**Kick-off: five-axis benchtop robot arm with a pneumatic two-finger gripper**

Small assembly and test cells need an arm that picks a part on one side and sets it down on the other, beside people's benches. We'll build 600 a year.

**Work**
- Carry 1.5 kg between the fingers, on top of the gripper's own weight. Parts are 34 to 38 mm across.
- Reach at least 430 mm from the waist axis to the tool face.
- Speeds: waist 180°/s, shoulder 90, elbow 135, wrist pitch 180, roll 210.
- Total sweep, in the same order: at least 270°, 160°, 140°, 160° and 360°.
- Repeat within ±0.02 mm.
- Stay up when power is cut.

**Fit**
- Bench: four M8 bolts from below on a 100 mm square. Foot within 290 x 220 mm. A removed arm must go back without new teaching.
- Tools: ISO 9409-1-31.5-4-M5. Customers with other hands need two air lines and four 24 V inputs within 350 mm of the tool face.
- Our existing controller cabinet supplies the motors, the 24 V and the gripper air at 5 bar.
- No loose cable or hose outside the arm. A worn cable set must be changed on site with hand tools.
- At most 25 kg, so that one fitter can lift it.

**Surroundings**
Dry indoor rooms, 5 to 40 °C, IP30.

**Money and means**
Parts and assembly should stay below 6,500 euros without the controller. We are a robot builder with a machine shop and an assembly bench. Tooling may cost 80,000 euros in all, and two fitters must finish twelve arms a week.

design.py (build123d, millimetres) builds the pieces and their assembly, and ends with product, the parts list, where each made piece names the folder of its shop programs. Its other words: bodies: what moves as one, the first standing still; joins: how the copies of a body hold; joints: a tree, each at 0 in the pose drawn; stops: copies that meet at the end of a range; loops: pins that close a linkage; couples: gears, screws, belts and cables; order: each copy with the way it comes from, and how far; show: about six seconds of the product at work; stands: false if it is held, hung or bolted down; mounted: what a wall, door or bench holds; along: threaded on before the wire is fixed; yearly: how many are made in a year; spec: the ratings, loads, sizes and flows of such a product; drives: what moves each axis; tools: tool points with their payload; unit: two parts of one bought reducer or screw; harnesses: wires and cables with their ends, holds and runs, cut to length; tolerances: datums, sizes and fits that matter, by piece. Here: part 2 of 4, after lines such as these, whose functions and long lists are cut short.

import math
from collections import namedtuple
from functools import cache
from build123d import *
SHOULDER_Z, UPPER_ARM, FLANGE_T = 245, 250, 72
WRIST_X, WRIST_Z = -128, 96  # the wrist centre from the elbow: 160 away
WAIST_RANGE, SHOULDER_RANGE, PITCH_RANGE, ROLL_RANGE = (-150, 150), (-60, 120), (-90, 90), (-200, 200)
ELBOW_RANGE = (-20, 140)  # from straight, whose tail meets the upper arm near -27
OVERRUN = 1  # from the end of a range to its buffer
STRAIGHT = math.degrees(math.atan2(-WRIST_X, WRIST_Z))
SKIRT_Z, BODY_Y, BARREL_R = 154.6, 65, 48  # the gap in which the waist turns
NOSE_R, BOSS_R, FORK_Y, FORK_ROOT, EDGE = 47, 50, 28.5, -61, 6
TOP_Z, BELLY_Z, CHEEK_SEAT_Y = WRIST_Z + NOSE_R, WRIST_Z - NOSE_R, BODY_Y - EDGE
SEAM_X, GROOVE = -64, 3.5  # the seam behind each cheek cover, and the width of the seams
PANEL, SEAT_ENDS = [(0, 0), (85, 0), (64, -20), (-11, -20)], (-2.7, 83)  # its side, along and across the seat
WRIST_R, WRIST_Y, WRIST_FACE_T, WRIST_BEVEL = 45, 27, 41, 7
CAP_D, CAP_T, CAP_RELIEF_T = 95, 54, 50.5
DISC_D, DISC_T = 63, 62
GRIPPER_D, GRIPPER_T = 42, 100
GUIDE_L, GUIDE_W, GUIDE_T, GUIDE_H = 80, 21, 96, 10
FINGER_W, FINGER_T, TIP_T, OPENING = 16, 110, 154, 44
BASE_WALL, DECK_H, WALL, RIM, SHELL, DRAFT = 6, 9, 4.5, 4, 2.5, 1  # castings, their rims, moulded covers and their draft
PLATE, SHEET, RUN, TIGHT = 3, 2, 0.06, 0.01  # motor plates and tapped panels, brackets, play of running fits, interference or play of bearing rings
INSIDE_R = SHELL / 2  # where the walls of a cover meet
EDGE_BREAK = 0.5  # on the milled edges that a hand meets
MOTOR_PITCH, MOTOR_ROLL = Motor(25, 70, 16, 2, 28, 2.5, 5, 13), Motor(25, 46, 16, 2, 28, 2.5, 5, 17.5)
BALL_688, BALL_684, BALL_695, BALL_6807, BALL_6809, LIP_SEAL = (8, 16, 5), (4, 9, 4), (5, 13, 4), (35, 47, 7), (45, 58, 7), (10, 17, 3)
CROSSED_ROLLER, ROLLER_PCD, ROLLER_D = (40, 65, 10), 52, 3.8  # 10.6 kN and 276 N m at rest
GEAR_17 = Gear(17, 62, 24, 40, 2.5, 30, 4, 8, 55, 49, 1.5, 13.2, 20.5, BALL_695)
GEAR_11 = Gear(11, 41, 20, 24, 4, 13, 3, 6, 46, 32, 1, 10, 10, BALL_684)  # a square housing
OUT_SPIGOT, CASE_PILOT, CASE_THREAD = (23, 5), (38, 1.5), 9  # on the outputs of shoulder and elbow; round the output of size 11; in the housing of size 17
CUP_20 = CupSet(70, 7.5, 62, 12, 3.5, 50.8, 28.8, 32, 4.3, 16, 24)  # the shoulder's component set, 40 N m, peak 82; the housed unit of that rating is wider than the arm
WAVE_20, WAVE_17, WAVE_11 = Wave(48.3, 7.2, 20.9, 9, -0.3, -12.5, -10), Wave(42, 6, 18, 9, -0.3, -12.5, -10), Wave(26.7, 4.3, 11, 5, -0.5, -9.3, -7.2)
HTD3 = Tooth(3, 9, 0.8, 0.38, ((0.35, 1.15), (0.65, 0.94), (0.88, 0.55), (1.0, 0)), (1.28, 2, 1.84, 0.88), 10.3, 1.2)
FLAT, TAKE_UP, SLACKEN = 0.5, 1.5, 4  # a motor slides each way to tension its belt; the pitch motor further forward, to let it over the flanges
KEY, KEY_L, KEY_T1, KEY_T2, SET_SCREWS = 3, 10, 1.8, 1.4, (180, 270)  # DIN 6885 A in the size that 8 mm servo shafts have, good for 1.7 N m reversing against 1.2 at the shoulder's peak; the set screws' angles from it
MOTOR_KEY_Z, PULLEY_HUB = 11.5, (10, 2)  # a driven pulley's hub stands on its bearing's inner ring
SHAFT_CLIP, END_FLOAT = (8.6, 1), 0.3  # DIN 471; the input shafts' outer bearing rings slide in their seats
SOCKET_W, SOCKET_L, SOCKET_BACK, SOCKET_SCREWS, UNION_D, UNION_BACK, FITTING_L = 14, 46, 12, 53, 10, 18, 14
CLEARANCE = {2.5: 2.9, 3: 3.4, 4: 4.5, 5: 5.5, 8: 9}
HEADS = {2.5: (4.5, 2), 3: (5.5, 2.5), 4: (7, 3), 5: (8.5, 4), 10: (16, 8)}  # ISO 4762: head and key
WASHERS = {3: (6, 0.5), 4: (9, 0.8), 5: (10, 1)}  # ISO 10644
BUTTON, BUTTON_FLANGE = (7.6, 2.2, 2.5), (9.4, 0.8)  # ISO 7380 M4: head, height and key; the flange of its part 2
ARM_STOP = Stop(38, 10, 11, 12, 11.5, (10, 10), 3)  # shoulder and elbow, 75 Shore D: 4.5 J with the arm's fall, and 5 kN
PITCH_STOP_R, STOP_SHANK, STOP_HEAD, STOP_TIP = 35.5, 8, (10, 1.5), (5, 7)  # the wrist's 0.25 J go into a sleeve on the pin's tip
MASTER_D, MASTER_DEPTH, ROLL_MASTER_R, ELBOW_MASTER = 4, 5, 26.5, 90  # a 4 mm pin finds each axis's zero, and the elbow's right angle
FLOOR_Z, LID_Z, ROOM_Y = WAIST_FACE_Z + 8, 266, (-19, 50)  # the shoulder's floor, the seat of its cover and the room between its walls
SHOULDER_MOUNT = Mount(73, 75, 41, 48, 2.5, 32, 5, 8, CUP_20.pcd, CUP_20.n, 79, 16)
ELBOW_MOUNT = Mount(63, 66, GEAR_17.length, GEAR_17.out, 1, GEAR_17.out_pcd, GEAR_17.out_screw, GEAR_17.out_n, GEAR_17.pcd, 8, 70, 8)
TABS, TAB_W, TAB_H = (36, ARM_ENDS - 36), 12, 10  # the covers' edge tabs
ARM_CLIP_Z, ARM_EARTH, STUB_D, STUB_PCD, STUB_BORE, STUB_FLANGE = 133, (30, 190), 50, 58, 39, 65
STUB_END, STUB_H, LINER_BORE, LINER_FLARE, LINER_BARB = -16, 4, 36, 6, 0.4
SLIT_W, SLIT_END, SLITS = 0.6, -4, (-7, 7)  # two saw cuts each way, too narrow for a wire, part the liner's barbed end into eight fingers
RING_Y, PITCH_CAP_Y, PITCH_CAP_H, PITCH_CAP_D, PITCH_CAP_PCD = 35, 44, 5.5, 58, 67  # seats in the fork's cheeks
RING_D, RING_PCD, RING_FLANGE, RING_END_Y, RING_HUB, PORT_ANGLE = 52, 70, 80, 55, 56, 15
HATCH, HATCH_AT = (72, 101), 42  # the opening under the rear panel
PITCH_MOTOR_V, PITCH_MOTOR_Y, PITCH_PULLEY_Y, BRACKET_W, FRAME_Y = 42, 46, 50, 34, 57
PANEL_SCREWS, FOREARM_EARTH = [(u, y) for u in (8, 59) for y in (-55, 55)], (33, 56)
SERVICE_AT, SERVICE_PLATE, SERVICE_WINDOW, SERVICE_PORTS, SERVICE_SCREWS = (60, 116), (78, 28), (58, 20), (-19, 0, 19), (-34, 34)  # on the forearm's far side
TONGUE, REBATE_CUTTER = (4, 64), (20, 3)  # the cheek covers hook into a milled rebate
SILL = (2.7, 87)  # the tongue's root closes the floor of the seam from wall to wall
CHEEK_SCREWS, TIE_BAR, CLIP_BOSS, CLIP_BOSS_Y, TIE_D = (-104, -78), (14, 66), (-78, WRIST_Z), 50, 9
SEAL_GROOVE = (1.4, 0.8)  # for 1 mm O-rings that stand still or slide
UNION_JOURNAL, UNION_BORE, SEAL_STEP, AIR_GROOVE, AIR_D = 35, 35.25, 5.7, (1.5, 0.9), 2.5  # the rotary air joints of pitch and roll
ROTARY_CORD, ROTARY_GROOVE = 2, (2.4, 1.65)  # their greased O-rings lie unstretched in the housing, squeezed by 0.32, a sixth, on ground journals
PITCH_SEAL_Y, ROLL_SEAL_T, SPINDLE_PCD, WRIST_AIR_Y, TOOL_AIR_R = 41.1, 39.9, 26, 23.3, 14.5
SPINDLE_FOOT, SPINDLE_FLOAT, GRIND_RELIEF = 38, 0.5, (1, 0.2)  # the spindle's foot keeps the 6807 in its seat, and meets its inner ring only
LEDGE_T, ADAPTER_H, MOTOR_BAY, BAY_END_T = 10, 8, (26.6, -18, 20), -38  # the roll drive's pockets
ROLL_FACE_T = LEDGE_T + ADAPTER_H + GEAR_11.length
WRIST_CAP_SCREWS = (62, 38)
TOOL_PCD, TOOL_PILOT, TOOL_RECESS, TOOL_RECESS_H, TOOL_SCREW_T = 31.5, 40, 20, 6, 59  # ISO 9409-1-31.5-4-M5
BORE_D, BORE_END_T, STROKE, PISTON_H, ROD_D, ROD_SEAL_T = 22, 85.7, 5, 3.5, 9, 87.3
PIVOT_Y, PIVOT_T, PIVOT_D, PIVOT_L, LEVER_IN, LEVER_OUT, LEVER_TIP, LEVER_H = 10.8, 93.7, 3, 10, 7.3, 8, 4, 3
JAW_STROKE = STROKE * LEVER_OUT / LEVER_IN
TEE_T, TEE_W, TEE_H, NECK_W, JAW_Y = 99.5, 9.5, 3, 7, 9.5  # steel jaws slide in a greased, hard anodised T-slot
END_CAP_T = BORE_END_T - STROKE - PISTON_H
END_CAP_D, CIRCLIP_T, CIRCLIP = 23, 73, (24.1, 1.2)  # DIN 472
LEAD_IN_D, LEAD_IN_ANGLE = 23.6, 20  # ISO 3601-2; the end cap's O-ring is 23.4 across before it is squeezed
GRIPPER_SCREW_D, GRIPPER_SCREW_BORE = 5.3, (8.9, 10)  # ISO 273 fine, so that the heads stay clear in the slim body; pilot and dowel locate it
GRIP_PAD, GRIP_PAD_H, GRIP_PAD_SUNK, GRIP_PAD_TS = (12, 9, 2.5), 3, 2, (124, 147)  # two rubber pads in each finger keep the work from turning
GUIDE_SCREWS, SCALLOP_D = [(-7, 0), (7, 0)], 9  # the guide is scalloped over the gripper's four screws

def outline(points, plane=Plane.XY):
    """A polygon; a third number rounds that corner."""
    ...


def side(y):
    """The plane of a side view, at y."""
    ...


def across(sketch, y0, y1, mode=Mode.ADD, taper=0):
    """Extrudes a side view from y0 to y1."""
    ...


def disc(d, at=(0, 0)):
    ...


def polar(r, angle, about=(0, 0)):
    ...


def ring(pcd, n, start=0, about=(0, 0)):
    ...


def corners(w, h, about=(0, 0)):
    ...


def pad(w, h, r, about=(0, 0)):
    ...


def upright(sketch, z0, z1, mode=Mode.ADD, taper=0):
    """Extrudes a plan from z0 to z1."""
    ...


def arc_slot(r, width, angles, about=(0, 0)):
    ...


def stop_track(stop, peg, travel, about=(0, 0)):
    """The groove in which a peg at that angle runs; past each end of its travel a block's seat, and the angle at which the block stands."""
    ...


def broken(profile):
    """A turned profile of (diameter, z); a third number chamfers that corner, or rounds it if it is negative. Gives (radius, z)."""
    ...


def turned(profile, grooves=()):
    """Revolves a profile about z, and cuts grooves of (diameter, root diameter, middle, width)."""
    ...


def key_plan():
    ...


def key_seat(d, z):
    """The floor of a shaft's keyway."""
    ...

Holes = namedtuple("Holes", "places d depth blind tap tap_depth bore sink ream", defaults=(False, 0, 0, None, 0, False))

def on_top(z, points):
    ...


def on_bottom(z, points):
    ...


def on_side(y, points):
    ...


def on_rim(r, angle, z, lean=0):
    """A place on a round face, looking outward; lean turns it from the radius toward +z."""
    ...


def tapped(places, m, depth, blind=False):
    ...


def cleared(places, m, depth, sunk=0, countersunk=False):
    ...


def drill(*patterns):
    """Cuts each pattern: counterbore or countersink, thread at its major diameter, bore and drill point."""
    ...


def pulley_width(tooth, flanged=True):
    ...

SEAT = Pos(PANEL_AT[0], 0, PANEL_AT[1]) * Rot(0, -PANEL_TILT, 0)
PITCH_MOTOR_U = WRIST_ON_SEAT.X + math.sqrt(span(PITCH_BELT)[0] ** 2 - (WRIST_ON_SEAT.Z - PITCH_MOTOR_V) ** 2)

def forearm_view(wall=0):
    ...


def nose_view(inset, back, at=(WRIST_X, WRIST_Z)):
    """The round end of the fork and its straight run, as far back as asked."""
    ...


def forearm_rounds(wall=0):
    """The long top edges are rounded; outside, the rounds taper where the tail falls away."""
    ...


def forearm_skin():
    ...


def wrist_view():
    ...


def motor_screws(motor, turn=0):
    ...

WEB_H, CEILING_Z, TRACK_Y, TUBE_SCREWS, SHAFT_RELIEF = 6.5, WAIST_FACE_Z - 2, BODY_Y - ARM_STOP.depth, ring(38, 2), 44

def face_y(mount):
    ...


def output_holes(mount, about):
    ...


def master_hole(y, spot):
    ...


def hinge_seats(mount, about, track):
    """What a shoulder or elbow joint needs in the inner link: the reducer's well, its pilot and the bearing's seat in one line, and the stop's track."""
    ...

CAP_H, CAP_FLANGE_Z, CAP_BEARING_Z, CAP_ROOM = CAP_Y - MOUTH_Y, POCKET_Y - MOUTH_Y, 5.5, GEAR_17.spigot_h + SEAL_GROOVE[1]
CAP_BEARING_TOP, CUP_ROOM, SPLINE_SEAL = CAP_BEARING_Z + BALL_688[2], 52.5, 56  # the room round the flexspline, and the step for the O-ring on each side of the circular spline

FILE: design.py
# The shoulder's cartridge, from the circular spline's outer face. Its screws are of class 12.9, the M3 tightened to 1.6 N m (1.3 in the cheek) and the M5 to 8.
# At a friction of 0.15 they hold 165 N m at the circular spline, 225 at the cheek, 130 at the flexspline and 170 at the shoulder; the peak is 82.
OUTPUT_Z = -SHOULDER_MOUNT.length
ROLLER_TOP = OUTPUT_Z + CROSSED_ROLLER[2]
CUP_THREAD, CUP_THREAD_Z, THREAD_RELIEF = (68, 1), (-21.5, -27), 2
BEARING_CUP_D, BEARING_CUP_LIP, SPANNER, CLAMP_RING_H, SPLINE_THREAD = 72.6, (57, 1.5), (70, 7), 4, 9.8
BOSS_TOP, BOSS_SCREWS = CUP_20.boss_h - CUP_20.depth, ring(CUP_20.boss_pcd, SHOULDER_MOUNT.out_n, 180 / SHOULDER_MOUNT.out_n)
REDUCER_HOUSING = [(CUP_ROOM, ROLLER_TOP, 2), (CROSSED_ROLLER[1] - 0.02, ROLLER_TOP, 0.4), (CROSSED_ROLLER[1] - 0.02, CUP_THREAD_Z[1]), (CUP_THREAD[0], CUP_THREAD_Z[1], 0.8),
                   (CUP_THREAD[0], CUP_THREAD_Z[0] + THREAD_RELIEF), (BEARING_CUP_D, CUP_THREAD_Z[0] + THREAD_RELIEF, 0.5), (BEARING_CUP_D, -5), (SHOULDER_MOUNT.bore - 0.02, -4), (SHOULDER_MOUNT.bore - 0.02, CAP_FLANGE_Z - 0.5, 0.2),
                   (CUP_20.od, CAP_FLANGE_Z - 0.5, 0.4), (CUP_20.od, -CUP_20.width), (SPLINE_SEAL, -CUP_20.width), (SPLINE_SEAL, -CUP_20.width - SEAL_GROOVE[1]), (CUP_ROOM, -CUP_20.width - SEAL_GROOVE[1])]
HOUSING_RELIEF = (SHOULDER_MOUNT.bore, CUP_THREAD[0] - 1.6, CUP_THREAD_Z[0] + THREAD_RELIEF / 2, THREAD_RELIEF)
HOUSING_HOLES = {"circular spline": tapped(on_top(-CUP_20.width, ring(CUP_20.pcd, CUP_20.n)), 3, SPLINE_THREAD, blind=True)}


def make_reducer_housing():
    """It centres circular spline and cap in the cheek; its nose presses the split ring of the output bearing shut."""
    with BuildPart() as housing:
        turned(REDUCER_HOUSING, [HOUSING_RELIEF])
        drill(*HOUSING_HOLES.values())
    return housing.part


BEARING_CUP_END = OUTPUT_Z - BEARING_CUP_LIP[1]
BEARING_CUP_RELIEF = (CROSSED_ROLLER[1], CUP_THREAD[0] + 0.3, CUP_THREAD_Z[1] - THREAD_RELIEF / 2, THREAD_RELIEF)


def bearing_cup_profile(mouth=CUP_THREAD[0]):
    seat_z, lip = CUP_THREAD_Z[1] - THREAD_RELIEF, BEARING_CUP_LIP[0]
    return [(lip, BEARING_CUP_END), (BEARING_CUP_D, BEARING_CUP_END, 0.8), (BEARING_CUP_D, CUP_THREAD_Z[0], 0.3), (mouth, CUP_THREAD_Z[0], 0.3 + (CUP_THREAD[0] - mouth) / 2),
            (mouth, seat_z), (CROSSED_ROLLER[1], seat_z, 0.3), (CROSSED_ROLLER[1], OUTPUT_Z), (lip, OUTPUT_Z)]


def make_bearing_cup():
    """It is screwed on the housing with thread lock, and carries no torque."""
    with BuildPart() as cup:
        turned(bearing_cup_profile(), [BEARING_CUP_RELIEF])
        for way in (-1, 1):
            upright(pad(40, 10, 0, (0, way * (SPANNER[0] / 2 + 5))), BEARING_CUP_END, BEARING_CUP_END + SPANNER[1], Mode.SUBTRACT)
    return cup.part


INNER_BEARING_Z = -GEAR_17.seat - BALL_695[2]
HUB_SEAT_Z, HUB_TOP = INNER_BEARING_Z - END_FLOAT, BOSS_TOP + CLAMP_RING_H - 0.2
OUTPUT_HUB = [(0, OUTPUT_Z - OUT_SPIGOT[1]), (OUT_SPIGOT[0] - 0.02, OUTPUT_Z - OUT_SPIGOT[1], 0.5), (OUT_SPIGOT[0] - 0.02, OUTPUT_Z), (CROSSED_ROLLER[0] + TIGHT, OUTPUT_Z, 0.4),
              (CROSSED_ROLLER[0] + TIGHT, ROLLER_TOP), (SHOULDER_MOUNT.out, ROLLER_TOP), (SHOULDER_MOUNT.out, ROLLER_TOP + 1.5, 0.3), (CUP_20.boss, ROLLER_TOP + 1.5), (CUP_20.boss, -CUP_20.depth),
              (CUP_20.bore - 0.02, -CUP_20.depth), (CUP_20.bore - 0.02, HUB_TOP, 0.3), (BALL_695[1] + TIGHT, HUB_TOP, 0.3), (BALL_695[1] + TIGHT, HUB_SEAT_Z), (11, HUB_SEAT_Z), (11, HUB_SEAT_Z - 0.5), (0, HUB_SEAT_Z - 0.5)]
HUB_HOLES = {"flexspline": tapped(on_top(-CUP_20.depth, BOSS_SCREWS), 5, 9, blind=True)._replace(depth=10.2),
             "shoulder": tapped(on_bottom(OUTPUT_Z, ring(SHOULDER_MOUNT.out_pcd, SHOULDER_MOUNT.out_n)), SHOULDER_MOUNT.out_screw, 7.8, blind=True)._replace(depth=9.2)}


def make_output_hub():
    with BuildPart() as hub:
        turned(OUTPUT_HUB)
        drill(*HUB_HOLES.values())
    return hub.part


CLAMP_RING = [(CUP_20.bore + 0.1, 0, 0.3), (CUP_20.boss, 0, 0.5), (CUP_20.boss, CLAMP_RING_H), (CUP_20.bore + 0.1, CLAMP_RING_H)]
CLAMP_RING_HOLES = {"screws": cleared(on_bottom(0, BOSS_SCREWS), 5, CLAMP_RING_H)}


def make_clamp_ring():
    with BuildPart() as clamp:
        turned(CLAMP_RING)
        drill(*CLAMP_RING_HOLES.values())
    return clamp.part


PULLEY_Z = CAP_BEARING_TOP + PULLEY_HUB[1]
INPUT_END = PULLEY_Z + pulley_width(HTD3, flanged=False)
INPUT_SHAFT = [(0, INNER_BEARING_Z), (BALL_695[0] + TIGHT / 2, INNER_BEARING_Z, 0.3), (BALL_695[0] + TIGHT / 2, -GEAR_17.seat), (7, -GEAR_17.seat), (7, WAVE_20.low - 2.5),
               (WAVE_20.bore - 0.01, WAVE_20.low - 2.5, 0.4), (WAVE_20.bore - 0.01, WAVE_20.top), (12, WAVE_20.top), (12, 1.5), (LIP_SEAL[0], 1.5), (LIP_SEAL[0], CAP_BEARING_Z, 0.3),
               (BALL_688[0] + TIGHT / 2, CAP_BEARING_Z), (BALL_688[0] + TIGHT / 2, CAP_BEARING_TOP - 0.2), (BALL_688[0] - 0.01, CAP_BEARING_TOP), (BALL_688[0] - 0.01, INPUT_END, 0.4), (0, INPUT_END)]
INPUT_GROOVE = (WAVE_20.bore, SHAFT_CLIP[0], WAVE_20.low - (SHAFT_CLIP[1] + 0.1) / 2, SHAFT_CLIP[1] + 0.1)
INPUT_KEYS = [(WAVE_20.bore, (WAVE_20.top + WAVE_20.low) / 2), (BALL_688[0], (CAP_BEARING_TOP + INPUT_END) / 2)]
PITCH_SHAFT = [(0, -13.8), (4 + TIGHT / 2, -13.8, 0.3), (4 + TIGHT / 2, -GEAR_11.seat), (4.99, -GEAR_11.seat), (4.99, WAVE_11.top), (7, WAVE_11.top), (7, 0.7),
               (5 + TIGHT / 2, 0.7), (5 + TIGHT / 2, 5), (4.99, 5.5), (4.99, 15, 0.3), (0, 15)]
PITCH_FLATS = [(WAVE_11.bore, -9.3, -5.3), (5, 8.5, 12.5)]


def flatted_shaft(profile, flats):
    with BuildPart() as shaft:
        turned(profile)
        for d, z0, z1 in flats:  # for the set screws
            upright(pad(2, d, 0, (d / 2 - FLAT + 1, 0)), z0, z1, Mode.SUBTRACT)
    return shaft.part


def keyed_shaft(profile, keys, grooves=()):
    with BuildPart() as shaft:
        turned(profile, grooves)
        for d, z in keys:
            extrude(key_seat(d, z) * key_plan(), amount=KEY, mode=Mode.SUBTRACT)
    return shaft.part


def make_input_shaft():
    return keyed_shaft(INPUT_SHAFT, INPUT_KEYS, [INPUT_GROOVE])


def make_pitch_input_shaft():
    return flatted_shaft(PITCH_SHAFT, PITCH_FLATS)


STUB = [(STUB_BORE, STUB_END), (BALL_6809[0] - 0.02, STUB_END, 0.8), (BALL_6809[0] - 0.02, -6.5), (STUB_D - 0.02, -6.5, 0.5), (STUB_D - 0.02, 0), (STUB_FLANGE, 0, 0.3), (STUB_FLANGE, STUB_H, 0.5), (STUB_BORE, STUB_H, STUB_H)]
STUB_HOLES = {"flange": cleared(on_top(STUB_H, ring(STUB_PCD, 6)), 3, STUB_H)}


def make_hollow_stub():
    with BuildPart() as stub:
        turned(STUB)
        drill(*STUB_HOLES.values())
    return stub.part


BARB_D, LINER_RIM, LINER_TOP, LINER_CATCH = STUB_BORE + 2 * LINER_BARB, LINER_BORE + 2 * LINER_FLARE + 2, STUB_H + 1, STUB_END - 0.1
LINER_TIP = LINER_CATCH - 3
LINER = [(LINER_BORE, LINER_TIP, -1), (STUB_BORE - 0.4, LINER_TIP), (BARB_D, LINER_CATCH - 0.6), (BARB_D, LINER_BARB),
         (STUB_BORE + 2 * STUB_H, STUB_H), (LINER_RIM, STUB_H), (LINER_RIM, LINER_TOP, 0.4), (LINER_BORE, LINER_TOP, -LINER_FLARE)]
LINER_NECK = (BARB_D, STUB_BORE - RUN, (LINER_CATCH + LINER_BARB) / 2, LINER_BARB - LINER_CATCH)


def make_stub_liner():
    """It snaps into the stub, and the harness slides over its flared mouth."""
    with BuildPart() as liner:
        turned(LINER, [LINER_NECK])
        for at in SLITS:
            for slit in (pad(SLIT_W, LINER_RIM, 0, (at, 0)), pad(LINER_RIM, SLIT_W, 0, (0, at))):
                upright(slit, SLIT_END, LINER_TIP, Mode.SUBTRACT)
    return liner.part


# ================================================================ Forearm
J5 = (WRIST_X, WRIST_Z)
SPOT_D, SKIRT_Y, REBATE_Y = 82, CHEEK_SEAT_Y - TAB_H / 2, CHEEK_SEAT_Y + SHELL + 0.2
FRAME_SCREWS = [PITCH_MOTOR_U - 8, PITCH_MOTOR_U + 8]
FOREARM_HOLES = {
    "elbow output": output_holes(ELBOW_MOUNT, (0, 0)),
    "pitch cap": tapped(on_side(-PITCH_CAP_Y, ring(PITCH_CAP_PCD, 4, 45, J5)), 3, 8, blind=True),
    "air ring": tapped(on_side(RING_Y, ring(RING_PCD, 4, 45, J5)), 3, RING_Y - FORK_Y),
    "stop pin": Holes(on_side(RING_Y, [polar(PITCH_STOP_R, 0, J5)]), STOP_SHANK, RING_Y - FORK_Y, bore=(STOP_HEAD[0] + 0.5, STOP_HEAD[1]), ream=True),
    "pitch mastering": Holes(on_side(RING_Y, [polar(PITCH_STOP_R, 180, J5)]), MASTER_D, RING_Y - FORK_Y, ream=True),
    "elbow mastering": master_hole(BODY_Y, polar(ARM_STOP.r, 90 + STRAIGHT - ELBOW_MASTER)),
    "service plate": tapped(on_side(BODY_Y, [(SERVICE_AT[0] + x, SERVICE_AT[1]) for x in SERVICE_SCREWS]), 3, WALL),
    "earth": tapped([SEAT * p for p in on_bottom(0, [FOREARM_EARTH])], 4, GROOVE + WALL),
    "lead clip": tapped(on_side(CLIP_BOSS_Y, [CLIP_BOSS]), 4, 9, blind=True),
    "cheek covers": tapped(on_bottom(BELLY_Z + SHELL, [(x, way * SKIRT_Y) for way in (-1, 1) for x in CHEEK_SCREWS]), 3, 6.5),
    "hatch": tapped([SEAT * p for p in on_bottom(0, PANEL_SCREWS + [(u, -FRAME_Y) for u in FRAME_SCREWS])], 3, GROOVE + WALL),
}


def elbow_track():
    return stop_track(ARM_STOP, 270, (STRAIGHT - ELBOW_RANGE[1], STRAIGHT - ELBOW_RANGE[0]))


def cheek_bosses():
    with BuildSketch() as bosses:
        with Locations(*[(x, BELLY_Z + 3) for x in CHEEK_SCREWS]):
            Circle(6)
    return bosses.sketch


def cheek_pocket(back):
    with BuildSketch() as pocket:
        add(nose_view(WALL, back))
        add(cheek_bosses(), mode=Mode.SUBTRACT)
    return pocket.sketch


def forearm_room(reach=BODY_Y):
    inner = BODY_Y - WALL
    with BuildPart() as room:
        across(forearm_view(WALL), -inner, inner)
        fillet(room.edges().filter_by(Plane.XZ), 3)
        across(outline([(-180, 40), (FORK_ROOT + WALL, 40), (FORK_ROOT + WALL, 150), (-180, 150)]), -BODY_Y, BODY_Y, Mode.SUBTRACT)
        for floor in (-PITCH_CAP_Y - 1.5, RING_Y + 1.5):
            across(cheek_pocket(FORK_ROOT + WALL), floor, math.copysign(inner, floor))
        across(pad(30, 2 * (NOSE_R - WALL), 4, (FORK_ROOT + WALL - 11, WRIST_Z)), -FORK_Y - 6, -inner)
        across(cheek_bosses(), -FORK_Y, -BODY_Y, Mode.SUBTRACT)  # the cover's screws go into these
        add(forearm_rounds(WALL), mode=Mode.INTERSECT)
        for way in (-1, 1):
            across(cheek_pocket(SEAM_X), way * 50, way * reach)
        across(disc(ELBOW_MOUNT.well + 10), -BODY_Y, WEB_H + 1.5 - face_y(ELBOW_MOUNT), Mode.SUBTRACT)  # the elbow reducer's well
        across(disc(2 * BOSS_R - 4), ROOM_Y[1], BODY_Y, Mode.SUBTRACT)  # the bearing's boss
        across(disc(TIE_D, TIE_BAR), -BODY_Y, BODY_Y, Mode.SUBTRACT)  # the harness is tied to this
        across(disc(TIE_D, CLIP_BOSS), FORK_Y, CLIP_BOSS_Y + 1.5, Mode.SUBTRACT)
    return room.part


def hatch():
    return SEAT * pad(*HATCH, 6.5, (HATCH_AT, 0))


def skirt_rebate():
    return outline([(-160, 35), (SEAM_X, 35), (SEAM_X, BELLY_Z + SHELL, 2.2), (-160, BELLY_Z + SHELL)])


def tongue_line():
    """The way of the cutter that undercuts the wall behind a cheek cover."""
    return [(SEAM_X + TONGUE[0] + 1 - REBATE_CUTTER[0] / 2, WRIST_Z + way * (TONGUE[1] / 2 - 3)) for way in (-1, 1)]


def tongue_rebate():
    with BuildSketch() as rebate:
        SlotCenterPoint((tongue_line()[0][0], WRIST_Z), tongue_line()[0], REBATE_CUTTER[0])
    return rebate.sketch


def service_window():
    return pad(*SERVICE_WINDOW, 6.5, SERVICE_AT)


def make_forearm():
    with BuildPart() as forearm:
        add(forearm_skin())
        add(forearm_room(), mode=Mode.SUBTRACT)
        extrude(hatch(), amount=GROOVE + WALL + 1, mode=Mode.SUBTRACT)
        for way, seat, bore in ((-1, PITCH_CAP_Y, PITCH_CAP_D), (1, RING_Y, RING_D)):
            across(nose_view(-1, SEAM_X), way * CHEEK_SEAT_Y, way * BODY_Y, Mode.SUBTRACT)
            across(skirt_rebate(), way * CHEEK_SEAT_Y, way * (CHEEK_SEAT_Y - TAB_H - 0.3), Mode.SUBTRACT)
            across(tongue_rebate(), way * REBATE_Y, way * (REBATE_Y - REBATE_CUTTER[1]), Mode.SUBTRACT)
            across(disc(SPOT_D, J5), way * seat, way * BODY_Y, Mode.SUBTRACT)
            drill(Holes(on_side(way * seat, [J5]), bore, seat - FORK_Y, sink=bore + 1))
        across(disc(TIE_D + 2, CLIP_BOSS), CLIP_BOSS_Y, CHEEK_SEAT_Y, Mode.SUBTRACT)
        across(service_window(), BODY_Y - WALL - 1, BODY_Y, Mode.SUBTRACT)
        hinge_seats(ELBOW_MOUNT, (0, 0), elbow_track())
        drill(*FOREARM_HOLES.values())
    return forearm.part


def cheek_cover_skin(way, wall=0):
    """The edge is rounded like the forearm's along the top, and the round runs out toward the lower edge."""
    r, sections = EDGE - wall, []
    for angle in (0, 25, 50, 70, 85):
        inward, rise = (r - polar(r, angle)[0]) / EDGE, r * math.sin(math.radians(angle)) / math.sin(math.radians(85))
        lean = rise * math.tan(math.radians(2 * DRAFT))
        sections.append(side(way * (CHEEK_SEAT_Y + rise)) * nose_view(wall + lean + 3.5 * inward, SEAM_X - GROOVE - wall - lean, (WRIST_X + 1.5 * inward, WRIST_Z - 2.5 * inward)))
    with BuildPart() as lid:
        loft(sections)
    return lid.part


def cheek_cover_holes(way):
    return {"skirt": cleared(on_bottom(BELLY_Z, [(x, way * SKIRT_Y) for x in CHEEK_SCREWS]), 3, SHELL, countersunk=True)}


def cheek_tongue():
    root, sill, tip = SEAM_X - GROOVE - SHELL, SEAM_X - GROOVE + SILL[0], SEAM_X + TONGUE[0]
    half = [(root, SILL[1] / 2), (sill, SILL[1] / 2), (sill, TONGUE[1] / 2, 1), (tip, TONGUE[1] / 2, 2)]
    return outline([(x, WRIST_Z - way * z, *r) for way in (1, -1) for x, z, *r in half[::way]])


def cheek_cover_moulding(way):
    back = SEAM_X - GROOVE
    with BuildPart() as cover:
        add(cheek_cover_skin(way))
        add(cheek_cover_skin(way, SHELL), mode=Mode.SUBTRACT)
        across(outline([(WRIST_X, BELLY_Z), (back, BELLY_Z), (back, BELLY_Z + SHELL), (WRIST_X, BELLY_Z + SHELL)]), way * CHEEK_SEAT_Y, way * (CHEEK_SEAT_Y - TAB_H), taper=0.6)
        across(cheek_tongue(), way * CHEEK_SEAT_Y, way * (CHEEK_SEAT_Y + SHELL))  # it hooks under the forearm's wall
    return cover.part


def make_cable_cheek_cover():
    with BuildPart() as cover:
        add(cheek_cover_moulding(1))
        drill(*cheek_cover_holes(1).values())
    return cover.part


def make_belt_cheek_cover():
    with BuildPart() as cover:
        mirror(make_cable_cheek_cover(), Plane.XZ)
    return cover.part


def rear_panel_skin(wall=0, front=None):
    """The tub under the tail, on its seat; with a wall, the room in it, which is open toward the elbow."""
    (u0, _), (u1, _), (u2, depth), (u3, _) = PANEL
    lean, slant = -depth * math.tan(math.radians(DRAFT)), wall * math.hypot(1, (u1 - u2) / depth)
    rows = [(0, front or u0, u1 - slant, BODY_Y - wall), (depth + wall, front or u3, u2 - slant - wall * (u1 - u2) / depth, BODY_Y - wall - lean)]
    with BuildPart() as tub:
        loft([outline([(a, -y), (b, -y), (b, y), (a, y)], Plane.XY.offset(z)) for z, a, b, y in rows], ruled=True)
    return tub.part


def rear_panel_wells():
    with BuildPart() as wells:
        for spot in PANEL_SCREWS:
            upright(disc(6.2, spot), -SHELL, PANEL[2][1], taper=-DRAFT)
            upright(disc(CLEARANCE[3], spot), -SHELL, 0)
    return wells.part


def rear_panel_room():
    with BuildPart() as room:
        add(rear_panel_skin(SHELL, -20))
        fillet(room.edges().filter_by(lambda edge: edge.center().X > 0 and edge.center().Z < -SHELL), INSIDE_R)
        for spot in PANEL_SCREWS:
            upright(disc(10, spot), 0, PANEL[2][1] + 1, Mode.SUBTRACT, -DRAFT)
    return room.part

def make_rear_panel():
    with BuildPart() as panel:
        add(rear_panel_skin())
        add([rear_panel_room(), rear_panel_wells()], mode=Mode.SUBTRACT)
    return panel.part


BRACKET_TOP, BRACKET_END_Y = PITCH_MOTOR_V + 15, BODY_Y - SHELL - 1


def make_pitch_motor_bracket():
    """Drawn on the panel's seat, under the motor's axis."""
    y0, y1 = -PITCH_MOTOR_Y, -PITCH_MOTOR_Y - SHEET
    with BuildPart() as bracket:
        extrude(outline([(y0, BRACKET_TOP), (y1, BRACKET_TOP), (y1, 0, SHEET), (-BRACKET_END_Y, 0), (-BRACKET_END_Y, -SHEET), (y0, -SHEET, 2 * SHEET)], Plane.YZ), amount=BRACKET_W / 2, both=True)
        across(disc(MOTOR_PITCH.pilot + 0.2, (0, PITCH_MOTOR_V)), y0, y1, Mode.SUBTRACT)
        drill(cleared(on_side(y1, [(x, PITCH_MOTOR_V + z) for x, z in motor_screws(MOTOR_PITCH)]), MOTOR_PITCH.screw, SHEET))
        with BuildSketch():
            with Locations(*[(u - PITCH_MOTOR_U + (SLACKEN - TAKE_UP) / 2, -FRAME_Y) for u in FRAME_SCREWS]):  # the belt is tensioned in these
                SlotCenterToCenter(SLACKEN + TAKE_UP, CLEARANCE[3])
        extrude(amount=-SHEET, mode=Mode.SUBTRACT)
    return bracket.part


def make_service_plate():
    with BuildPart() as plate:
        upright(pad(*SERVICE_PLATE, 5), 0, SHEET)
        drill(Holes(on_top(SHEET, [(x, 0) for x in SERVICE_PORTS]), UNION_D + 0.4, SHEET), cleared(on_top(SHEET, [(x, 0) for x in SERVICE_SCREWS]), 3, SHEET))
    return plate.part


PITCH_BEARING_Z = 0.7  # this cap and the roll motor's adapter go on their reducers with liquid gasket
PITCH_CAP = [(10, PITCH_BEARING_Z + BALL_695[2]), (BALL_695[1] + TIGHT, PITCH_BEARING_Z + BALL_695[2]), (BALL_695[1] + TIGHT, GEAR_11.spigot_h + 0.1, 0.3), (GEAR_11.spigot, GEAR_11.spigot_h + 0.1), (GEAR_11.spigot, 0, 0.3),
             (54.5, 0), (54.5, -2), (PITCH_CAP_D - 0.02, -2, 0.4), (PITCH_CAP_D - 0.02, 0), (76, 0, 0.3), (76, PITCH_CAP_H, 0.3), (10, PITCH_CAP_H)]
PITCH_CAP_HOLES = {"reducer": tapped(on_top(PITCH_CAP_H, ring(GEAR_11.pcd, 4, 45)), 3, PITCH_CAP_H), "flange": cleared(on_top(PITCH_CAP_H, ring(PITCH_CAP_PCD, 4, 45)), 3, PITCH_CAP_H)}


def make_pitch_reducer_cap():
    with BuildPart() as cap:
        turned(PITCH_CAP)
        drill(*PITCH_CAP_HOLES.values())
    return cap.part


def seal_levels(first):
    return [first + k * SEAL_STEP for k in range(3)]


def air_levels(first):
    return [z + SEAL_STEP / 2 for z in seal_levels(first)[:2]]


def seal_groove(d, z, inside=False):
    return d, d + (2 if inside else -2) * SEAL_GROOVE[1], z, SEAL_GROOVE[0]


def union_grooves(first):
    """In the housing's bore, three O-rings part two air grooves."""
    return [(UNION_BORE, UNION_JOURNAL + 2 * depth, z, width) for (width, depth), levels in ((ROTARY_GROOVE, seal_levels(first)), (AIR_GROOVE, air_levels(first))) for z in levels]


def journal_ports(angles, first, r):
    """Cross holes from a journal to the air ways at that radius; their mouths are countersunk, to pass under the O-rings."""
    return Holes([on_rim(UNION_JOURNAL / 2, a, z) for a, z in zip(angles, air_levels(first))], 1.4, UNION_JOURNAL / 2 - r, True, sink=2.2)


RING_START_Y, PORT_SPOT = FORK_Y + 0.5, 0.6
RING_SEAT_Y = RING_START_Y + BALL_6807[2]
AIR_RING = [(UNION_BORE, RING_SEAT_Y + 1, 0.3), (43, RING_SEAT_Y + 1), (43, RING_SEAT_Y), (BALL_6807[1] - TIGHT, RING_SEAT_Y), (BALL_6807[1] - TIGHT, RING_START_Y, 0.4), (RING_D - 0.02, RING_START_Y, 0.4), (RING_D - 0.02, RING_Y),
            (RING_FLANGE, RING_Y, 0.3), (RING_FLANGE, RING_Y + 4, 0.3), (RING_HUB, RING_Y + 4), (RING_HUB, RING_END_Y, 0.5), (UNION_BORE, RING_END_Y, 0.3)]
RING_PORTS = [on_rim(RING_HUB / 2, way * PORT_ANGLE, z) for way, z in zip((-1, 1), air_levels(PITCH_SEAL_Y))]
RING_HOLES = {"flange": cleared(on_top(RING_Y + 4, ring(RING_PCD, 4, 45)), 3, 4),
              "mastering": cleared(on_top(RING_Y + 4, [(-PITCH_STOP_R, 0)]), MASTER_D, 4),
              "ports": tapped(RING_PORTS, 5, 5.5, blind=True)._replace(bore=(9.5, PORT_SPOT)),
              "air": Holes(RING_PORTS, 1.4, (RING_HUB - UNION_JOURNAL) / 2 - AIR_GROOVE[1] + 0.2)}


def make_air_ring():
    with BuildPart() as housing:
        turned(AIR_RING, union_grooves(PITCH_SEAL_Y))
        drill(*RING_HOLES.values())
    return housing.part


STOP_NECK = RING_START_Y + STOP_HEAD[1] - RING_Y
STOP_PIN = [(0, STOP_NECK - STOP_HEAD[1] + 0.1), (STOP_HEAD[0], STOP_NECK - STOP_HEAD[1] + 0.1, 0.2), (STOP_HEAD[0], STOP_NECK), (STOP_SHANK - 0.03, STOP_NECK), (STOP_SHANK - 0.03, 0, 0.4),
            (STOP_TIP[0] - RUN, 0), (STOP_TIP[0] - RUN, STOP_TIP[1], 0.4), (0, STOP_TIP[1])]


def make_stop_pin():
    """Its head lies in a counterbore, under the air ring's flange."""
    with BuildPart() as pin:
        turned(STOP_PIN)
    return pin.part


def make_stop_buffer():
    with BuildPart() as buffer:
        upright(disc(STOP_SHANK), 0, STOP_TIP[1] - 0.5)
        Hole(STOP_TIP[0] / 2)
    return buffer.part


# ================================================================ Wrist: z runs along the tool, x up
SPINDLE_Y, SPINDLE_AIR, FACE_SEAL = WRIST_Y - 1, (225, 315), (5.2, SEAL_GROOVE[1])
SPINDLE_SEAT, SPINDLE_STEP_Y = UNION_JOURNAL - 0.02, RING_START_Y - SPINDLE_FLOAT
SPINDLE_RELIEF = (SPINDLE_SEAT, SPINDLE_SEAT - 2 * GRIND_RELIEF[1], SPINDLE_STEP_Y + GRIND_RELIEF[0] / 2, GRIND_RELIEF[0])
SPINDLE_HOLES = {"screws": cleared(on_top(RING_END_Y, ring(SPINDLE_PCD, 4)), 3, RING_END_Y - SPINDLE_Y, sunk=4),
                 **{f"air {k + 1}": Holes(on_bottom(SPINDLE_Y, [polar(SPINDLE_PCD / 2, a)]), AIR_D, z + 1 - SPINDLE_Y, True, bore=FACE_SEAL) for k, (a, z) in enumerate(zip(SPINDLE_AIR, air_levels(PITCH_SEAL_Y)))},
                 "cross": journal_ports(SPINDLE_AIR, PITCH_SEAL_Y, SPINDLE_PCD / 2)}


def spindle_profile(stock=0):
    foot, seat, journal = (d + 2 * stock for d in (SPINDLE_FOOT - 0.02, SPINDLE_SEAT, UNION_JOURNAL - RUN))
    return [(14, SPINDLE_Y, 2), (foot, SPINDLE_Y, 0.3 + stock), (foot, SPINDLE_STEP_Y, 0.2 + stock), (seat, SPINDLE_STEP_Y), (seat, RING_SEAT_Y + 0.2), (journal, RING_SEAT_Y + 0.7),
            (journal, RING_END_Y, 1 + stock), (14, RING_END_Y, 2.5)]


def make_pitch_spindle():
    with BuildPart() as spindle:
        turned(spindle_profile(), [SPINDLE_RELIEF])
        drill(*SPINDLE_HOLES.values())
    return spindle.part


AIR_X = polar(SPINDLE_PCD / 2, 45)[0]
WRIST_AIR = [(-AIR_X, WRIST_AIR_Y), (AIR_X, WRIST_AIR_Y)]
PITCH_FACE_Y, ACCESS_D = PITCH_CAP_Y - GEAR_11.length, 19.5
WRIST_HOLES = {
    "pitch output": cleared(on_side(-PITCH_FACE_Y, ring(GEAR_11.out_pcd, GEAR_11.out_n)), 3, PITCH_FACE_Y + MOTOR_BAY[1]),
    "spindle": tapped(on_side(SPINDLE_Y, ring(SPINDLE_PCD, 4)), 3, 6, blind=True),
    "air in": Holes(on_side(SPINDLE_Y, [(x, AIR_X) for x, _ in WRIST_AIR]), 2, SPINDLE_Y - WRIST_AIR_Y, True),
    "cap": tapped(on_top(WRIST_FACE_T, corners(*WRIST_CAP_SCREWS)), 4, 9, blind=True),
    "roll drive": tapped(on_top(LEDGE_T, ring(GEAR_11.pcd, 4, 45)), 3, 6.5, blind=True),
    "air out": Holes(on_top(WRIST_FACE_T, WRIST_AIR), AIR_D, WRIST_FACE_T - 8, True),
    "mastering": Holes(on_side(WRIST_Y, [(0, PITCH_STOP_R)]), MASTER_D, WRIST_Y - GEAR_11.od / 2, ream=True),
}


def wrist_track():
    spare = OVERRUN - math.degrees(0.5 / PITCH_STOP_R)
    return arc_slot(PITCH_STOP_R, STOP_SHANK + 1, (270 + PITCH_RANGE[0] - spare, 270 + PITCH_RANGE[1] + spare))


def reducer_bay():
    return pad(GEAR_11.od, GEAR_11.od, 4.5)


def motor_bay():
    w, y0, y1 = MOTOR_BAY
    return pad(w, y1 - y0, 8.2, (0, (y0 + y1) / 2))


def wrist_pocket(way):
    """Lightening, hidden behind the fork's cheek."""
    return outline([(way * x, z, 6.2) for x, z in ((16.5, -41), (31, -30), (42, -10), (42, 10), (35, 25), (23.5, 25), (23.5, -1), (16.5, -8))])


WRIST_POCKET_Y, TRACK_FLOOR_Y = 18, RING_START_Y - STOP_TIP[1] - 0.5


def make_wrist_housing():
    with BuildPart() as wrist:
        across(wrist_view(), -WRIST_Y, WRIST_Y)
        chamfer(wrist.edges().filter_by(Plane.XZ), EDGE_BREAK)
        upright(reducer_bay(), LEDGE_T, WRIST_FACE_T, Mode.SUBTRACT)
        upright(motor_bay(), BAY_END_T, LEDGE_T, Mode.SUBTRACT)
        across(disc(CASE_PILOT[0] + 2), -WRIST_Y, -SPINDLE_Y, Mode.SUBTRACT)
        drill(Holes(on_side(-SPINDLE_Y, [(0, 0)]), GEAR_11.out, SPINDLE_Y - PITCH_FACE_Y, sink=GEAR_11.out + 0.8))
        across(disc(SPINDLE_FOOT), SPINDLE_Y, WRIST_Y, Mode.SUBTRACT)
        across(disc(ACCESS_D), MOTOR_BAY[1], WRIST_Y, Mode.SUBTRACT)
        across(wrist_track(), TRACK_FLOOR_Y, WRIST_Y, Mode.SUBTRACT)
        for way in (-1, 1):
            across(wrist_pocket(way), -WRIST_Y, WRIST_POCKET_Y, Mode.SUBTRACT)
        drill(*WRIST_HOLES.values())
    return wrist.part


ADAPTER_RECESS = GEAR_11.spigot_h + 0.2
ADAPTER_HOLES = {"corners": cleared(on_top(ADAPTER_H, ring(GEAR_11.pcd, 4, 45)), 3, ADAPTER_H),
                 "motor": cleared(on_top(ADAPTER_H, motor_screws(MOTOR_ROLL)), MOTOR_ROLL.screw, ADAPTER_H, sunk=4)}


def adapter_plan():
    return pad(GEAR_11.od - 0.4, GEAR_11.od - 0.4, 5)


def make_roll_motor_adapter():
    with BuildPart() as adapter:
        upright(adapter_plan(), 0, ADAPTER_H)
        drill(Holes([Pos(0, 0, ADAPTER_H)], MOTOR_ROLL.pilot, ADAPTER_H, bore=(GEAR_11.spigot, ADAPTER_RECESS)), *ADAPTER_HOLES.values())
    return adapter.part


CAP_FOOT_T = ROLL_FACE_T - GEAR_11.proud + 0.2  # the cap is centred on the reducer's own pilot, and stands clear of the bay
WRIST_CAP = [(UNION_BORE, CAP_FOOT_T + CASE_PILOT[1], 0.3), (CASE_PILOT[0], CAP_FOOT_T + CASE_PILOT[1]), (CASE_PILOT[0], CAP_FOOT_T, 0.3), (GEAR_11.od - 0.4, CAP_FOOT_T, 0.2), (GEAR_11.od - 0.4, WRIST_FACE_T),
             (CAP_D, WRIST_FACE_T, 0.4), (CAP_D, CAP_T, 0.4), (UNION_BORE, CAP_T, 0.4)]
CAP_AIR_T, AIR_GROOVE_R = seal_levels(ROLL_SEAL_T)[1], UNION_JOURNAL / 2 + AIR_GROOVE[1]
CAP_AIR_RUN = math.hypot(*WRIST_AIR[0]) - AIR_GROOVE_R


def from_bore(r, angle, z, run, rise):
    """An air hole that starts in a bore and slants outward to meet an axial one. It is drilled through the bore's mouth, and needs no plug."""
    start = on_rim(r, angle, z, 180 + math.degrees(math.atan2(rise, run)))
    return Holes([start * Pos(0, 0, 1)], 1.2, math.hypot(run, rise) + 1, True)


WRIST_CAP_HOLES = {"screws": cleared(on_top(CAP_T, corners(*WRIST_CAP_SCREWS)), 4, CAP_T - WRIST_FACE_T, sunk=4.5),
                   "mastering": Holes(on_top(CAP_T, [(-ROLL_MASTER_R, 0)]), MASTER_D, MASTER_DEPTH, True, ream=True),
                   "air": Holes(on_bottom(WRIST_FACE_T, WRIST_AIR), AIR_D, CAP_AIR_T + 1.5 - WRIST_FACE_T, True, bore=FACE_SEAL),
                   **{f"cross {k + 1}": from_bore(AIR_GROOVE_R, math.degrees(math.atan2(y, x)), z, CAP_AIR_RUN, CAP_AIR_T - z) for k, ((x, y), z) in enumerate(zip(WRIST_AIR, air_levels(ROLL_SEAL_T)))}}


def make_wrist_cap():
    with BuildPart() as cap:
        turned(WRIST_CAP, union_grooves(ROLL_SEAL_T))
        for way in (-1, 1):  # the back is relieved where it passes the fork's cheeks
            upright(pad(100, 30, 0, (0, way * (WRIST_Y + 15))), WRIST_FACE_T, CAP_RELIEF_T, Mode.SUBTRACT)
        drill(*WRIST_CAP_HOLES.values())
    return cap.part


RECESS_T, TOOL_AIR, DOWEL = FLANGE_T - TOOL_RECESS_H, (180, 0), (0, TOOL_PCD / 2)
FLANGE_HOLES = {"tool": tapped(on_top(FLANGE_T, ring(TOOL_PCD, 4, 45)), 5, 8.5, blind=True),
                "dowel": Holes(on_top(FLANGE_T, [DOWEL]), 5, 7, True, ream=True),  # 5 H7
                "output": cleared(on_bottom(ROLL_FACE_T, ring(GEAR_11.out_pcd, GEAR_11.out_n)), 3, TOOL_SCREW_T - ROLL_FACE_T),
                **{f"air {k + 1}": Holes(on_top(FLANGE_T, [polar(TOOL_AIR_R, a)]), AIR_D, FLANGE_T + 1 - z, True, bore=FACE_SEAL) for k, (a, z) in enumerate(zip(TOOL_AIR, air_levels(ROLL_SEAL_T)))},
                "mastering": Holes(on_top(DISC_T, [(-ROLL_MASTER_R, 0)]), MASTER_D, DISC_T - CAP_T - 0.5, ream=True),
                "cross": journal_ports(TOOL_AIR, ROLL_SEAL_T, TOOL_AIR_R)}


def tool_flange_profile(stock=0):
    journal = UNION_JOURNAL - RUN + 2 * stock
    return [(7, ROLL_FACE_T), (GEAR_11.out, ROLL_FACE_T), (GEAR_11.out, ROLL_FACE_T - 1.5, 0.3), (journal, ROLL_FACE_T - 1.5, 0.8 + stock), (journal, CAP_T + 0.5), (DISC_D, CAP_T + 0.5, 0.4), (DISC_D, DISC_T, 0.4),
            (TOOL_PILOT - 0.02, DISC_T), (TOOL_PILOT - 0.02, FLANGE_T, 0.5), (TOOL_RECESS, FLANGE_T, 0.4), (TOOL_RECESS, RECESS_T), (19, RECESS_T), (19, TOOL_SCREW_T), (7, TOOL_SCREW_T)]


def make_tool_flange():
    with BuildPart() as flange:
        turned(tool_flange_profile())
        drill(*FLANGE_HOLES.values())
    return flange.part


# ================================================================ Gripper
def lead_in(z):
    """The cone that eases the end cap's O-ring into its bore, from the narrow end to the mouth at z."""
    return [(END_CAP_D, z + (LEAD_IN_D - END_CAP_D) / 2 / math.tan(math.radians(LEAD_IN_ANGLE))), (LEAD_IN_D, z)]


GRIPPER_BODY = [(ROD_D, BORE_END_T, 0.3), (BORE_D, BORE_END_T), (BORE_D, END_CAP_T, 0.3), (END_CAP_D, END_CAP_T), *lead_in(FLANGE_T), (TOOL_PILOT, FLANGE_T), (TOOL_PILOT, DISC_T + 0.3, 0.3),
                (GRIPPER_D, DISC_T + 0.3), (GRIPPER_D, GRIPPER_T, 0.3), (ROD_D, GRIPPER_T)]
CIRCLIP_GROOVE = (END_CAP_D, CIRCLIP[0], CIRCLIP_T + (CIRCLIP[1] + 0.1) / 2, CIRCLIP[1] + 0.1)
SEAT_LEAD_IN = lead_in(CIRCLIP_T + CIRCLIP_GROOVE[3])  # the ring swells into the circlip's groove, and is led in once more behind it
ROD_SEAL = seal_groove(ROD_D, ROD_SEAL_T, inside=True)
LEVER_SLOT, LEVER_SLOT_T = (LEVER_H + 0.2, 37), 89
GRIPPER_PORTS = [(END_CAP_T + 0.1, 2.5), (BORE_END_T - 0.3, 3)]  # where each enters the bore, and how far it rises from there
GRIPPER_HOLES = {"flange": Holes(on_top(GRIPPER_T, ring(TOOL_PCD, 4, 45)), GRIPPER_SCREW_D, GRIPPER_T - FLANGE_T, bore=GRIPPER_SCREW_BORE),
                 "guide": tapped(on_top(GUIDE_T, GUIDE_SCREWS), 2.5, 6, blind=True),
                 "dowel": Holes(on_bottom(FLANGE_T, [DOWEL]), 5.05, 6, True),
                 **{f"air {k + 1}": Holes(on_bottom(FLANGE_T, [polar(TOOL_AIR_R, a)]), AIR_D, z + rise + 1 - FLANGE_T, True) for k, (a, (z, rise)) in enumerate(zip(TOOL_AIR, GRIPPER_PORTS))},
                 **{f"cross {k + 1}": from_bore(BORE_D / 2, a, z, TOOL_AIR_R - BORE_D / 2, rise) for k, (a, (z, rise)) in enumerate(zip(TOOL_AIR, GRIPPER_PORTS))},
                 "pivots": Holes([Pos(-20, way * PIVOT_Y, PIVOT_T) * Rot(0, -90, 0) for way in (-1, 1)], PIVOT_D - 0.02, 20.3 + PIVOT_L / 2, True, ream=True),  # the pins go in to the bottom
                 "knock-outs": Holes([Pos(20, way * PIVOT_Y, PIVOT_T) * Rot(0, 90, 0) for way in (-1, 1)], 2, 20 - PIVOT_L / 2)}


def lever_slot():
    with BuildSketch() as slot:
        SlotOverall(LEVER_SLOT[1], LEVER_SLOT[0], rotation=90)
    return slot.sketch


def guide_seat():
    return pad(GUIDE_W + 0.05, GUIDE_L, 0)


def make_gripper_body():
    with BuildPart() as body:
        turned(GRIPPER_BODY, [ROD_SEAL, CIRCLIP_GROOVE])
        revolve(outline(broken([*SEAT_LEAD_IN, *[(0, z) for _, z in SEAT_LEAD_IN[::-1]]]), Plane.XZ), Axis.Z, mode=Mode.SUBTRACT)
        upright(guide_seat(), GUIDE_T, GRIPPER_T, Mode.SUBTRACT)
        upright(lever_slot(), LEVER_SLOT_T, GUIDE_T, Mode.SUBTRACT)
        drill(*GRIPPER_HOLES.values())
    return body.part


END_CAP_BACK = CIRCLIP_T + CIRCLIP[1]
END_CAP = [(0, END_CAP_BACK), (END_CAP_D - RUN, END_CAP_BACK, 0.2), (END_CAP_D - RUN, END_CAP_T, 0.2), (0, END_CAP_T)]
END_CAP_SEAL = seal_groove(END_CAP_D, (END_CAP_BACK + END_CAP_T) / 2)


def make_cylinder_end_cap():
    with BuildPart() as cap:
        turned(END_CAP, [END_CAP_SEAL])
    return cap.part


SPOOL_T = PIVOT_T + STROKE / 2
PISTON_GROOVES = [seal_groove(BORE_D, BORE_END_T - (PISTON_H + 0.5) / 2), (ROD_D, 2.8, SPOOL_T, LEVER_TIP + RUN)]


def piston_profile(stock=0):
    head, rod = BORE_D - RUN + 2 * stock, ROD_D - RUN + 2 * stock
    return [(0, BORE_END_T - PISTON_H), (head, BORE_END_T - PISTON_H, 0.3 + stock), (head, BORE_END_T - 0.5, 0.3 + stock), (12, BORE_END_T - 0.5), (12, BORE_END_T), (rod, BORE_END_T), (rod, SPOOL_T + 4, 0.5 + stock), (0, SPOOL_T + 4)]


def make_piston():
    with BuildPart() as piston:
        turned(piston_profile(), PISTON_GROOVES)
    return piston.part


def lever_view():
    with BuildSketch() as view:
        Circle(2.8)
        with Locations((-LEVER_IN, 0), (0, LEVER_OUT)):
            Circle(LEVER_TIP / 2)
        Rectangle(LEVER_IN, 2.4, align=(Align.MAX, Align.CENTER))
        Rectangle(2.4, LEVER_OUT, align=(Align.CENTER, Align.MIN))
        fillet([v for v in view.vertices() if abs(min(abs(v.X), abs(v.Y)) - 1.2) < 0.01], 1.05)
    return view.sketch


LEVER_HOLES = {"pivot": Holes([Pos(0, 0, LEVER_H)], PIVOT_D + 0.04, LEVER_H, ream=True)}


def make_jaw_lever():
    with BuildPart() as lever:
        upright(lever_view(), 0, LEVER_H)
        drill(*LEVER_HOLES.values())
    return lever.part


GUIDE_TOP = GUIDE_T + GUIDE_H
GUIDE_HOLES = {"screws": cleared(on_top(GUIDE_TOP, GUIDE_SCREWS), 2.5, GUIDE_H, sunk=2.6), "rod": Holes(on_bottom(GUIDE_T, [(0, 0)]), ROD_D + 0.5, TEE_T - GUIDE_T),
               "scallops": Holes(on_top(GUIDE_TOP, ring(TOOL_PCD, 4, 45)), SCALLOP_D, GUIDE_H)}


def guide_plan():
    return pad(GUIDE_W, GUIDE_L, 0.5)


def make_cross_guide():
    with BuildPart() as guide:
        upright(guide_plan(), GUIDE_T, GUIDE_TOP)
        upright(pad(NECK_W, GUIDE_L, 0), TEE_T, GUIDE_TOP, Mode.SUBTRACT)
        upright(pad(TEE_W, GUIDE_L, 0), TEE_T, TEE_T + TEE_H, Mode.SUBTRACT)
        upright(lever_slot(), GUIDE_T, TEE_T, Mode.SUBTRACT)
        drill(*GUIDE_HOLES.values())
    return guide.part


JAW_T, JAW_TOP, JAW_END_Y = TEE_T + RUN / 2, FINGER_T + 1, OPENING / 2 + FINGER_W
JAW_NOTCH, JAW_NOTCH_Y = (LEVER_TIP + RUN, 4.8), PIVOT_Y + JAW_STROKE / 2
FINGER_AT = (0, (OPENING + FINGER_W) / 2)
JAW_HOLES = {"finger": tapped(on_top(JAW_TOP, [FINGER_AT]), 4, JAW_TOP - JAW_T)}


def jaw_plan(width):
    return pad(width, JAW_END_Y - JAW_Y, 0, (0, (JAW_END_Y + JAW_Y) / 2))


def make_jaw():
    with BuildPart() as jaw:
        upright(jaw_plan(TEE_W - RUN), JAW_T, JAW_T + TEE_H - RUN)
        upright(jaw_plan(NECK_W - 0.2), JAW_T, JAW_TOP)
        upright(pad(TEE_W, JAW_NOTCH[0], 0, (0, JAW_NOTCH_Y)), JAW_T, JAW_T + JAW_NOTCH[1], Mode.SUBTRACT)  # the lever's tip works in this
        drill(*JAW_HOLES.values())
    return jaw.part


FINGER_HOLES = {"screw": cleared(on_top(TIP_T, [FINGER_AT]), 4, TIP_T - JAW_TOP, sunk=20)}  # a finger is changed from its tip; the groove keeps it square


def finger_groove(length=FINGER_W):
    return pad(NECK_W - 0.15, length, 0, FINGER_AT)


def pad_recesses():
    w, h, r = GRIP_PAD
    return [pad(w + 0.8, h + 0.8, r + 0.4, (0, t)) for t in GRIP_PAD_TS]


def make_grip_pad():
    with BuildPart() as rubber:
        upright(pad(*GRIP_PAD), 0, GRIP_PAD_H)
    return rubber.part


def make_finger():
    with BuildPart() as finger:
        upright(pad(FINGER_W, FINGER_W, 0, FINGER_AT), FINGER_T, TIP_T)
        upright(finger_groove(), FINGER_T, JAW_TOP, Mode.SUBTRACT)
        for recess in pad_recesses():
            across(recess, OPENING / 2, OPENING / 2 + GRIP_PAD_SUNK, Mode.SUBTRACT)
        drill(*FINGER_HOLES.values())
    return finger.part


# ================================================================ Bought parts
def key_socket(across_flats, top, depth):
    with BuildSketch(Plane.XY.offset(top)) as hexagon:
        RegularPolygon(across_flats / 2, 6, major_radius=False)
    extrude(hexagon.sketch, amount=-depth, mode=Mode.SUBTRACT)


@cache
def cap_screw(m, length):
    head, key = HEADS[m]
    with BuildPart() as screw:
        turned([(0, -length), (m, -length, 0.12 * m), (m, 0), (head, 0), (head, m, 0.1 * m), (0, m)])
        key_socket(key, m, 0.55 * m)
    return screw.part


@cache
def washer_screw(m, length):
    """A cap screw with a captive washer, from the washer's underside."""
    d, h = WASHERS[m]
    with BuildPart() as screw:
        upright(disc(d), 0, h)
        with Locations((0, 0, h)):
            add(cap_screw(m, length))
    return screw.part


@cache
def sunk_screw(m, length):
    with BuildPart() as screw:
        turned([(0, -length), (m, -length, 0.1 * m), (m, -0.62 * m), (2.24 * m, 0), (0, 0)])
        key_socket(HEADS[m][1] - 0.5, 0, 0.44 * m)
    return screw.part


@cache
def button_screw(length, flanged=False):
    head, height, key = BUTTON
    with BuildPart() as screw:
        turned([(0, -length), (4, -length, 0.5), (4, 0), (head, 0), (head, 0.6), (4.4, height, -2), (0, height)])
        if flanged:
            upright(disc(BUTTON_FLANGE[0]), 0, BUTTON_FLANGE[1])
        key_socket(key, height, 1.3)
    return screw.part


@cache
def parallel_key():
    with BuildPart() as key:
        upright(key_plan(), 0, KEY)
        chamfer(key.edges().filter_by(Plane.XY), 0.2)
    return key.part


@cache
def set_screw(m, length):
    with BuildPart() as screw:
        turned([(0, -length), (m, -length, 0.12 * m), (m, 0), (0, 0)])
        key_socket(m / 2, 0, 0.39 * m)
    return screw.part


@cache
def dowel(d, length):
    with BuildPart() as pin:
        turned([(0, 0), (d, 0, d / 10), (d, length, d / 10), (0, length)])
    return pin.part


@cache
def sleeve(bore, d, length):
    with BuildPart() as part:
        turned([(bore, 0), (d, 0), (d, length), (bore, length)])
    return part.part


def inner_ring(size):
    bore, d, width = size
    return sleeve(bore, bore + 0.32 * (d - bore), width)


def outer_ring(size):
    bore, d, width = size
    with BuildPart() as part:
        turned([(bore + 0.32 * (d - bore) + 0.1, 0), (d, 0, 0.2), (d, width, 0.2), (bore + 0.32 * (d - bore) + 0.1, width)])
        for z in (0, width - 0.3):  # the seals lie back from the faces
            upright(disc(d - 0.3 * (d - bore)), z, z + 0.3, Mode.SUBTRACT)
    return part.part


@cache
def o_ring(bore, cord=1):
    with BuildPart() as part:
        Torus((bore + cord) / 2, cord / 2)
    return part.part


def make_shaft_seal():
    """The lip faces the grease, which is below."""
    bore, d, width = LIP_SEAL
    with BuildPart() as seal:
        turned([(bore, 0.8), (bore + 1, 0.2), (bore + 2, 0.2), (bore + 2.6, width - 1), (d - 2, width - 1), (d - 2, 0), (d, 0), (d, width, 0.3), (bore + 1, width), (bore, 1.2)])
    return seal.part


def make_circlip():
    d, h = CIRCLIP
    eyes = [polar(END_CAP_D / 2 - 2.2, 90 + way * 28) for way in (-1, 1)]
    with BuildPart() as clip:
        with BuildSketch():
            Circle(d / 2)
            add(disc(d - 4, (0, 0.5)), mode=Mode.SUBTRACT)
            add(outline([(0, 0), polar(d, 66), polar(d, 114)]), mode=Mode.SUBTRACT)
            with Locations(*eyes):
                Circle(2)
                Circle(1, mode=Mode.SUBTRACT)
        extrude(amount=h)
    return clip.part


def make_shaft_circlip():
    d, h = SHAFT_CLIP
    eyes = [polar(d / 2 + 1.7, 270 + way * 26) for way in (-1, 1)]
    with BuildPart() as clip:
        with BuildSketch():
            add(disc(d + 2.7, (0, 0.35)))
            add(outline([(0, 0), polar(d, 254), polar(d, 286)]), mode=Mode.SUBTRACT)
            with Locations(*eyes):
                Circle(1.6)
                Circle(0.6, mode=Mode.SUBTRACT)
            Circle(d / 2, mode=Mode.SUBTRACT)
        extrude(amount=h)
    return clip.part


def roller_ring(d, way):
    """A ring of the crossed roller bearing; the rollers are drawn as a ridge on the inner one"""
    width, land, half = CROSSED_ROLLER[2], ROLLER_PCD + way * 0.5, ROLLER_D / math.sqrt(2)
    track = max(land, ROLLER_PCD)
    with BuildPart() as part:
        turned([(d, 0, 0.5), (land, 0), (land, width / 2 - half), (track + 2 * half, width / 2), (land, width / 2 + half), (land, width), (d, width, 0.5)])
    return part.part


def hexagon(across_flats):
    return outline(ring(across_flats / math.cos(math.pi / 6), 6))
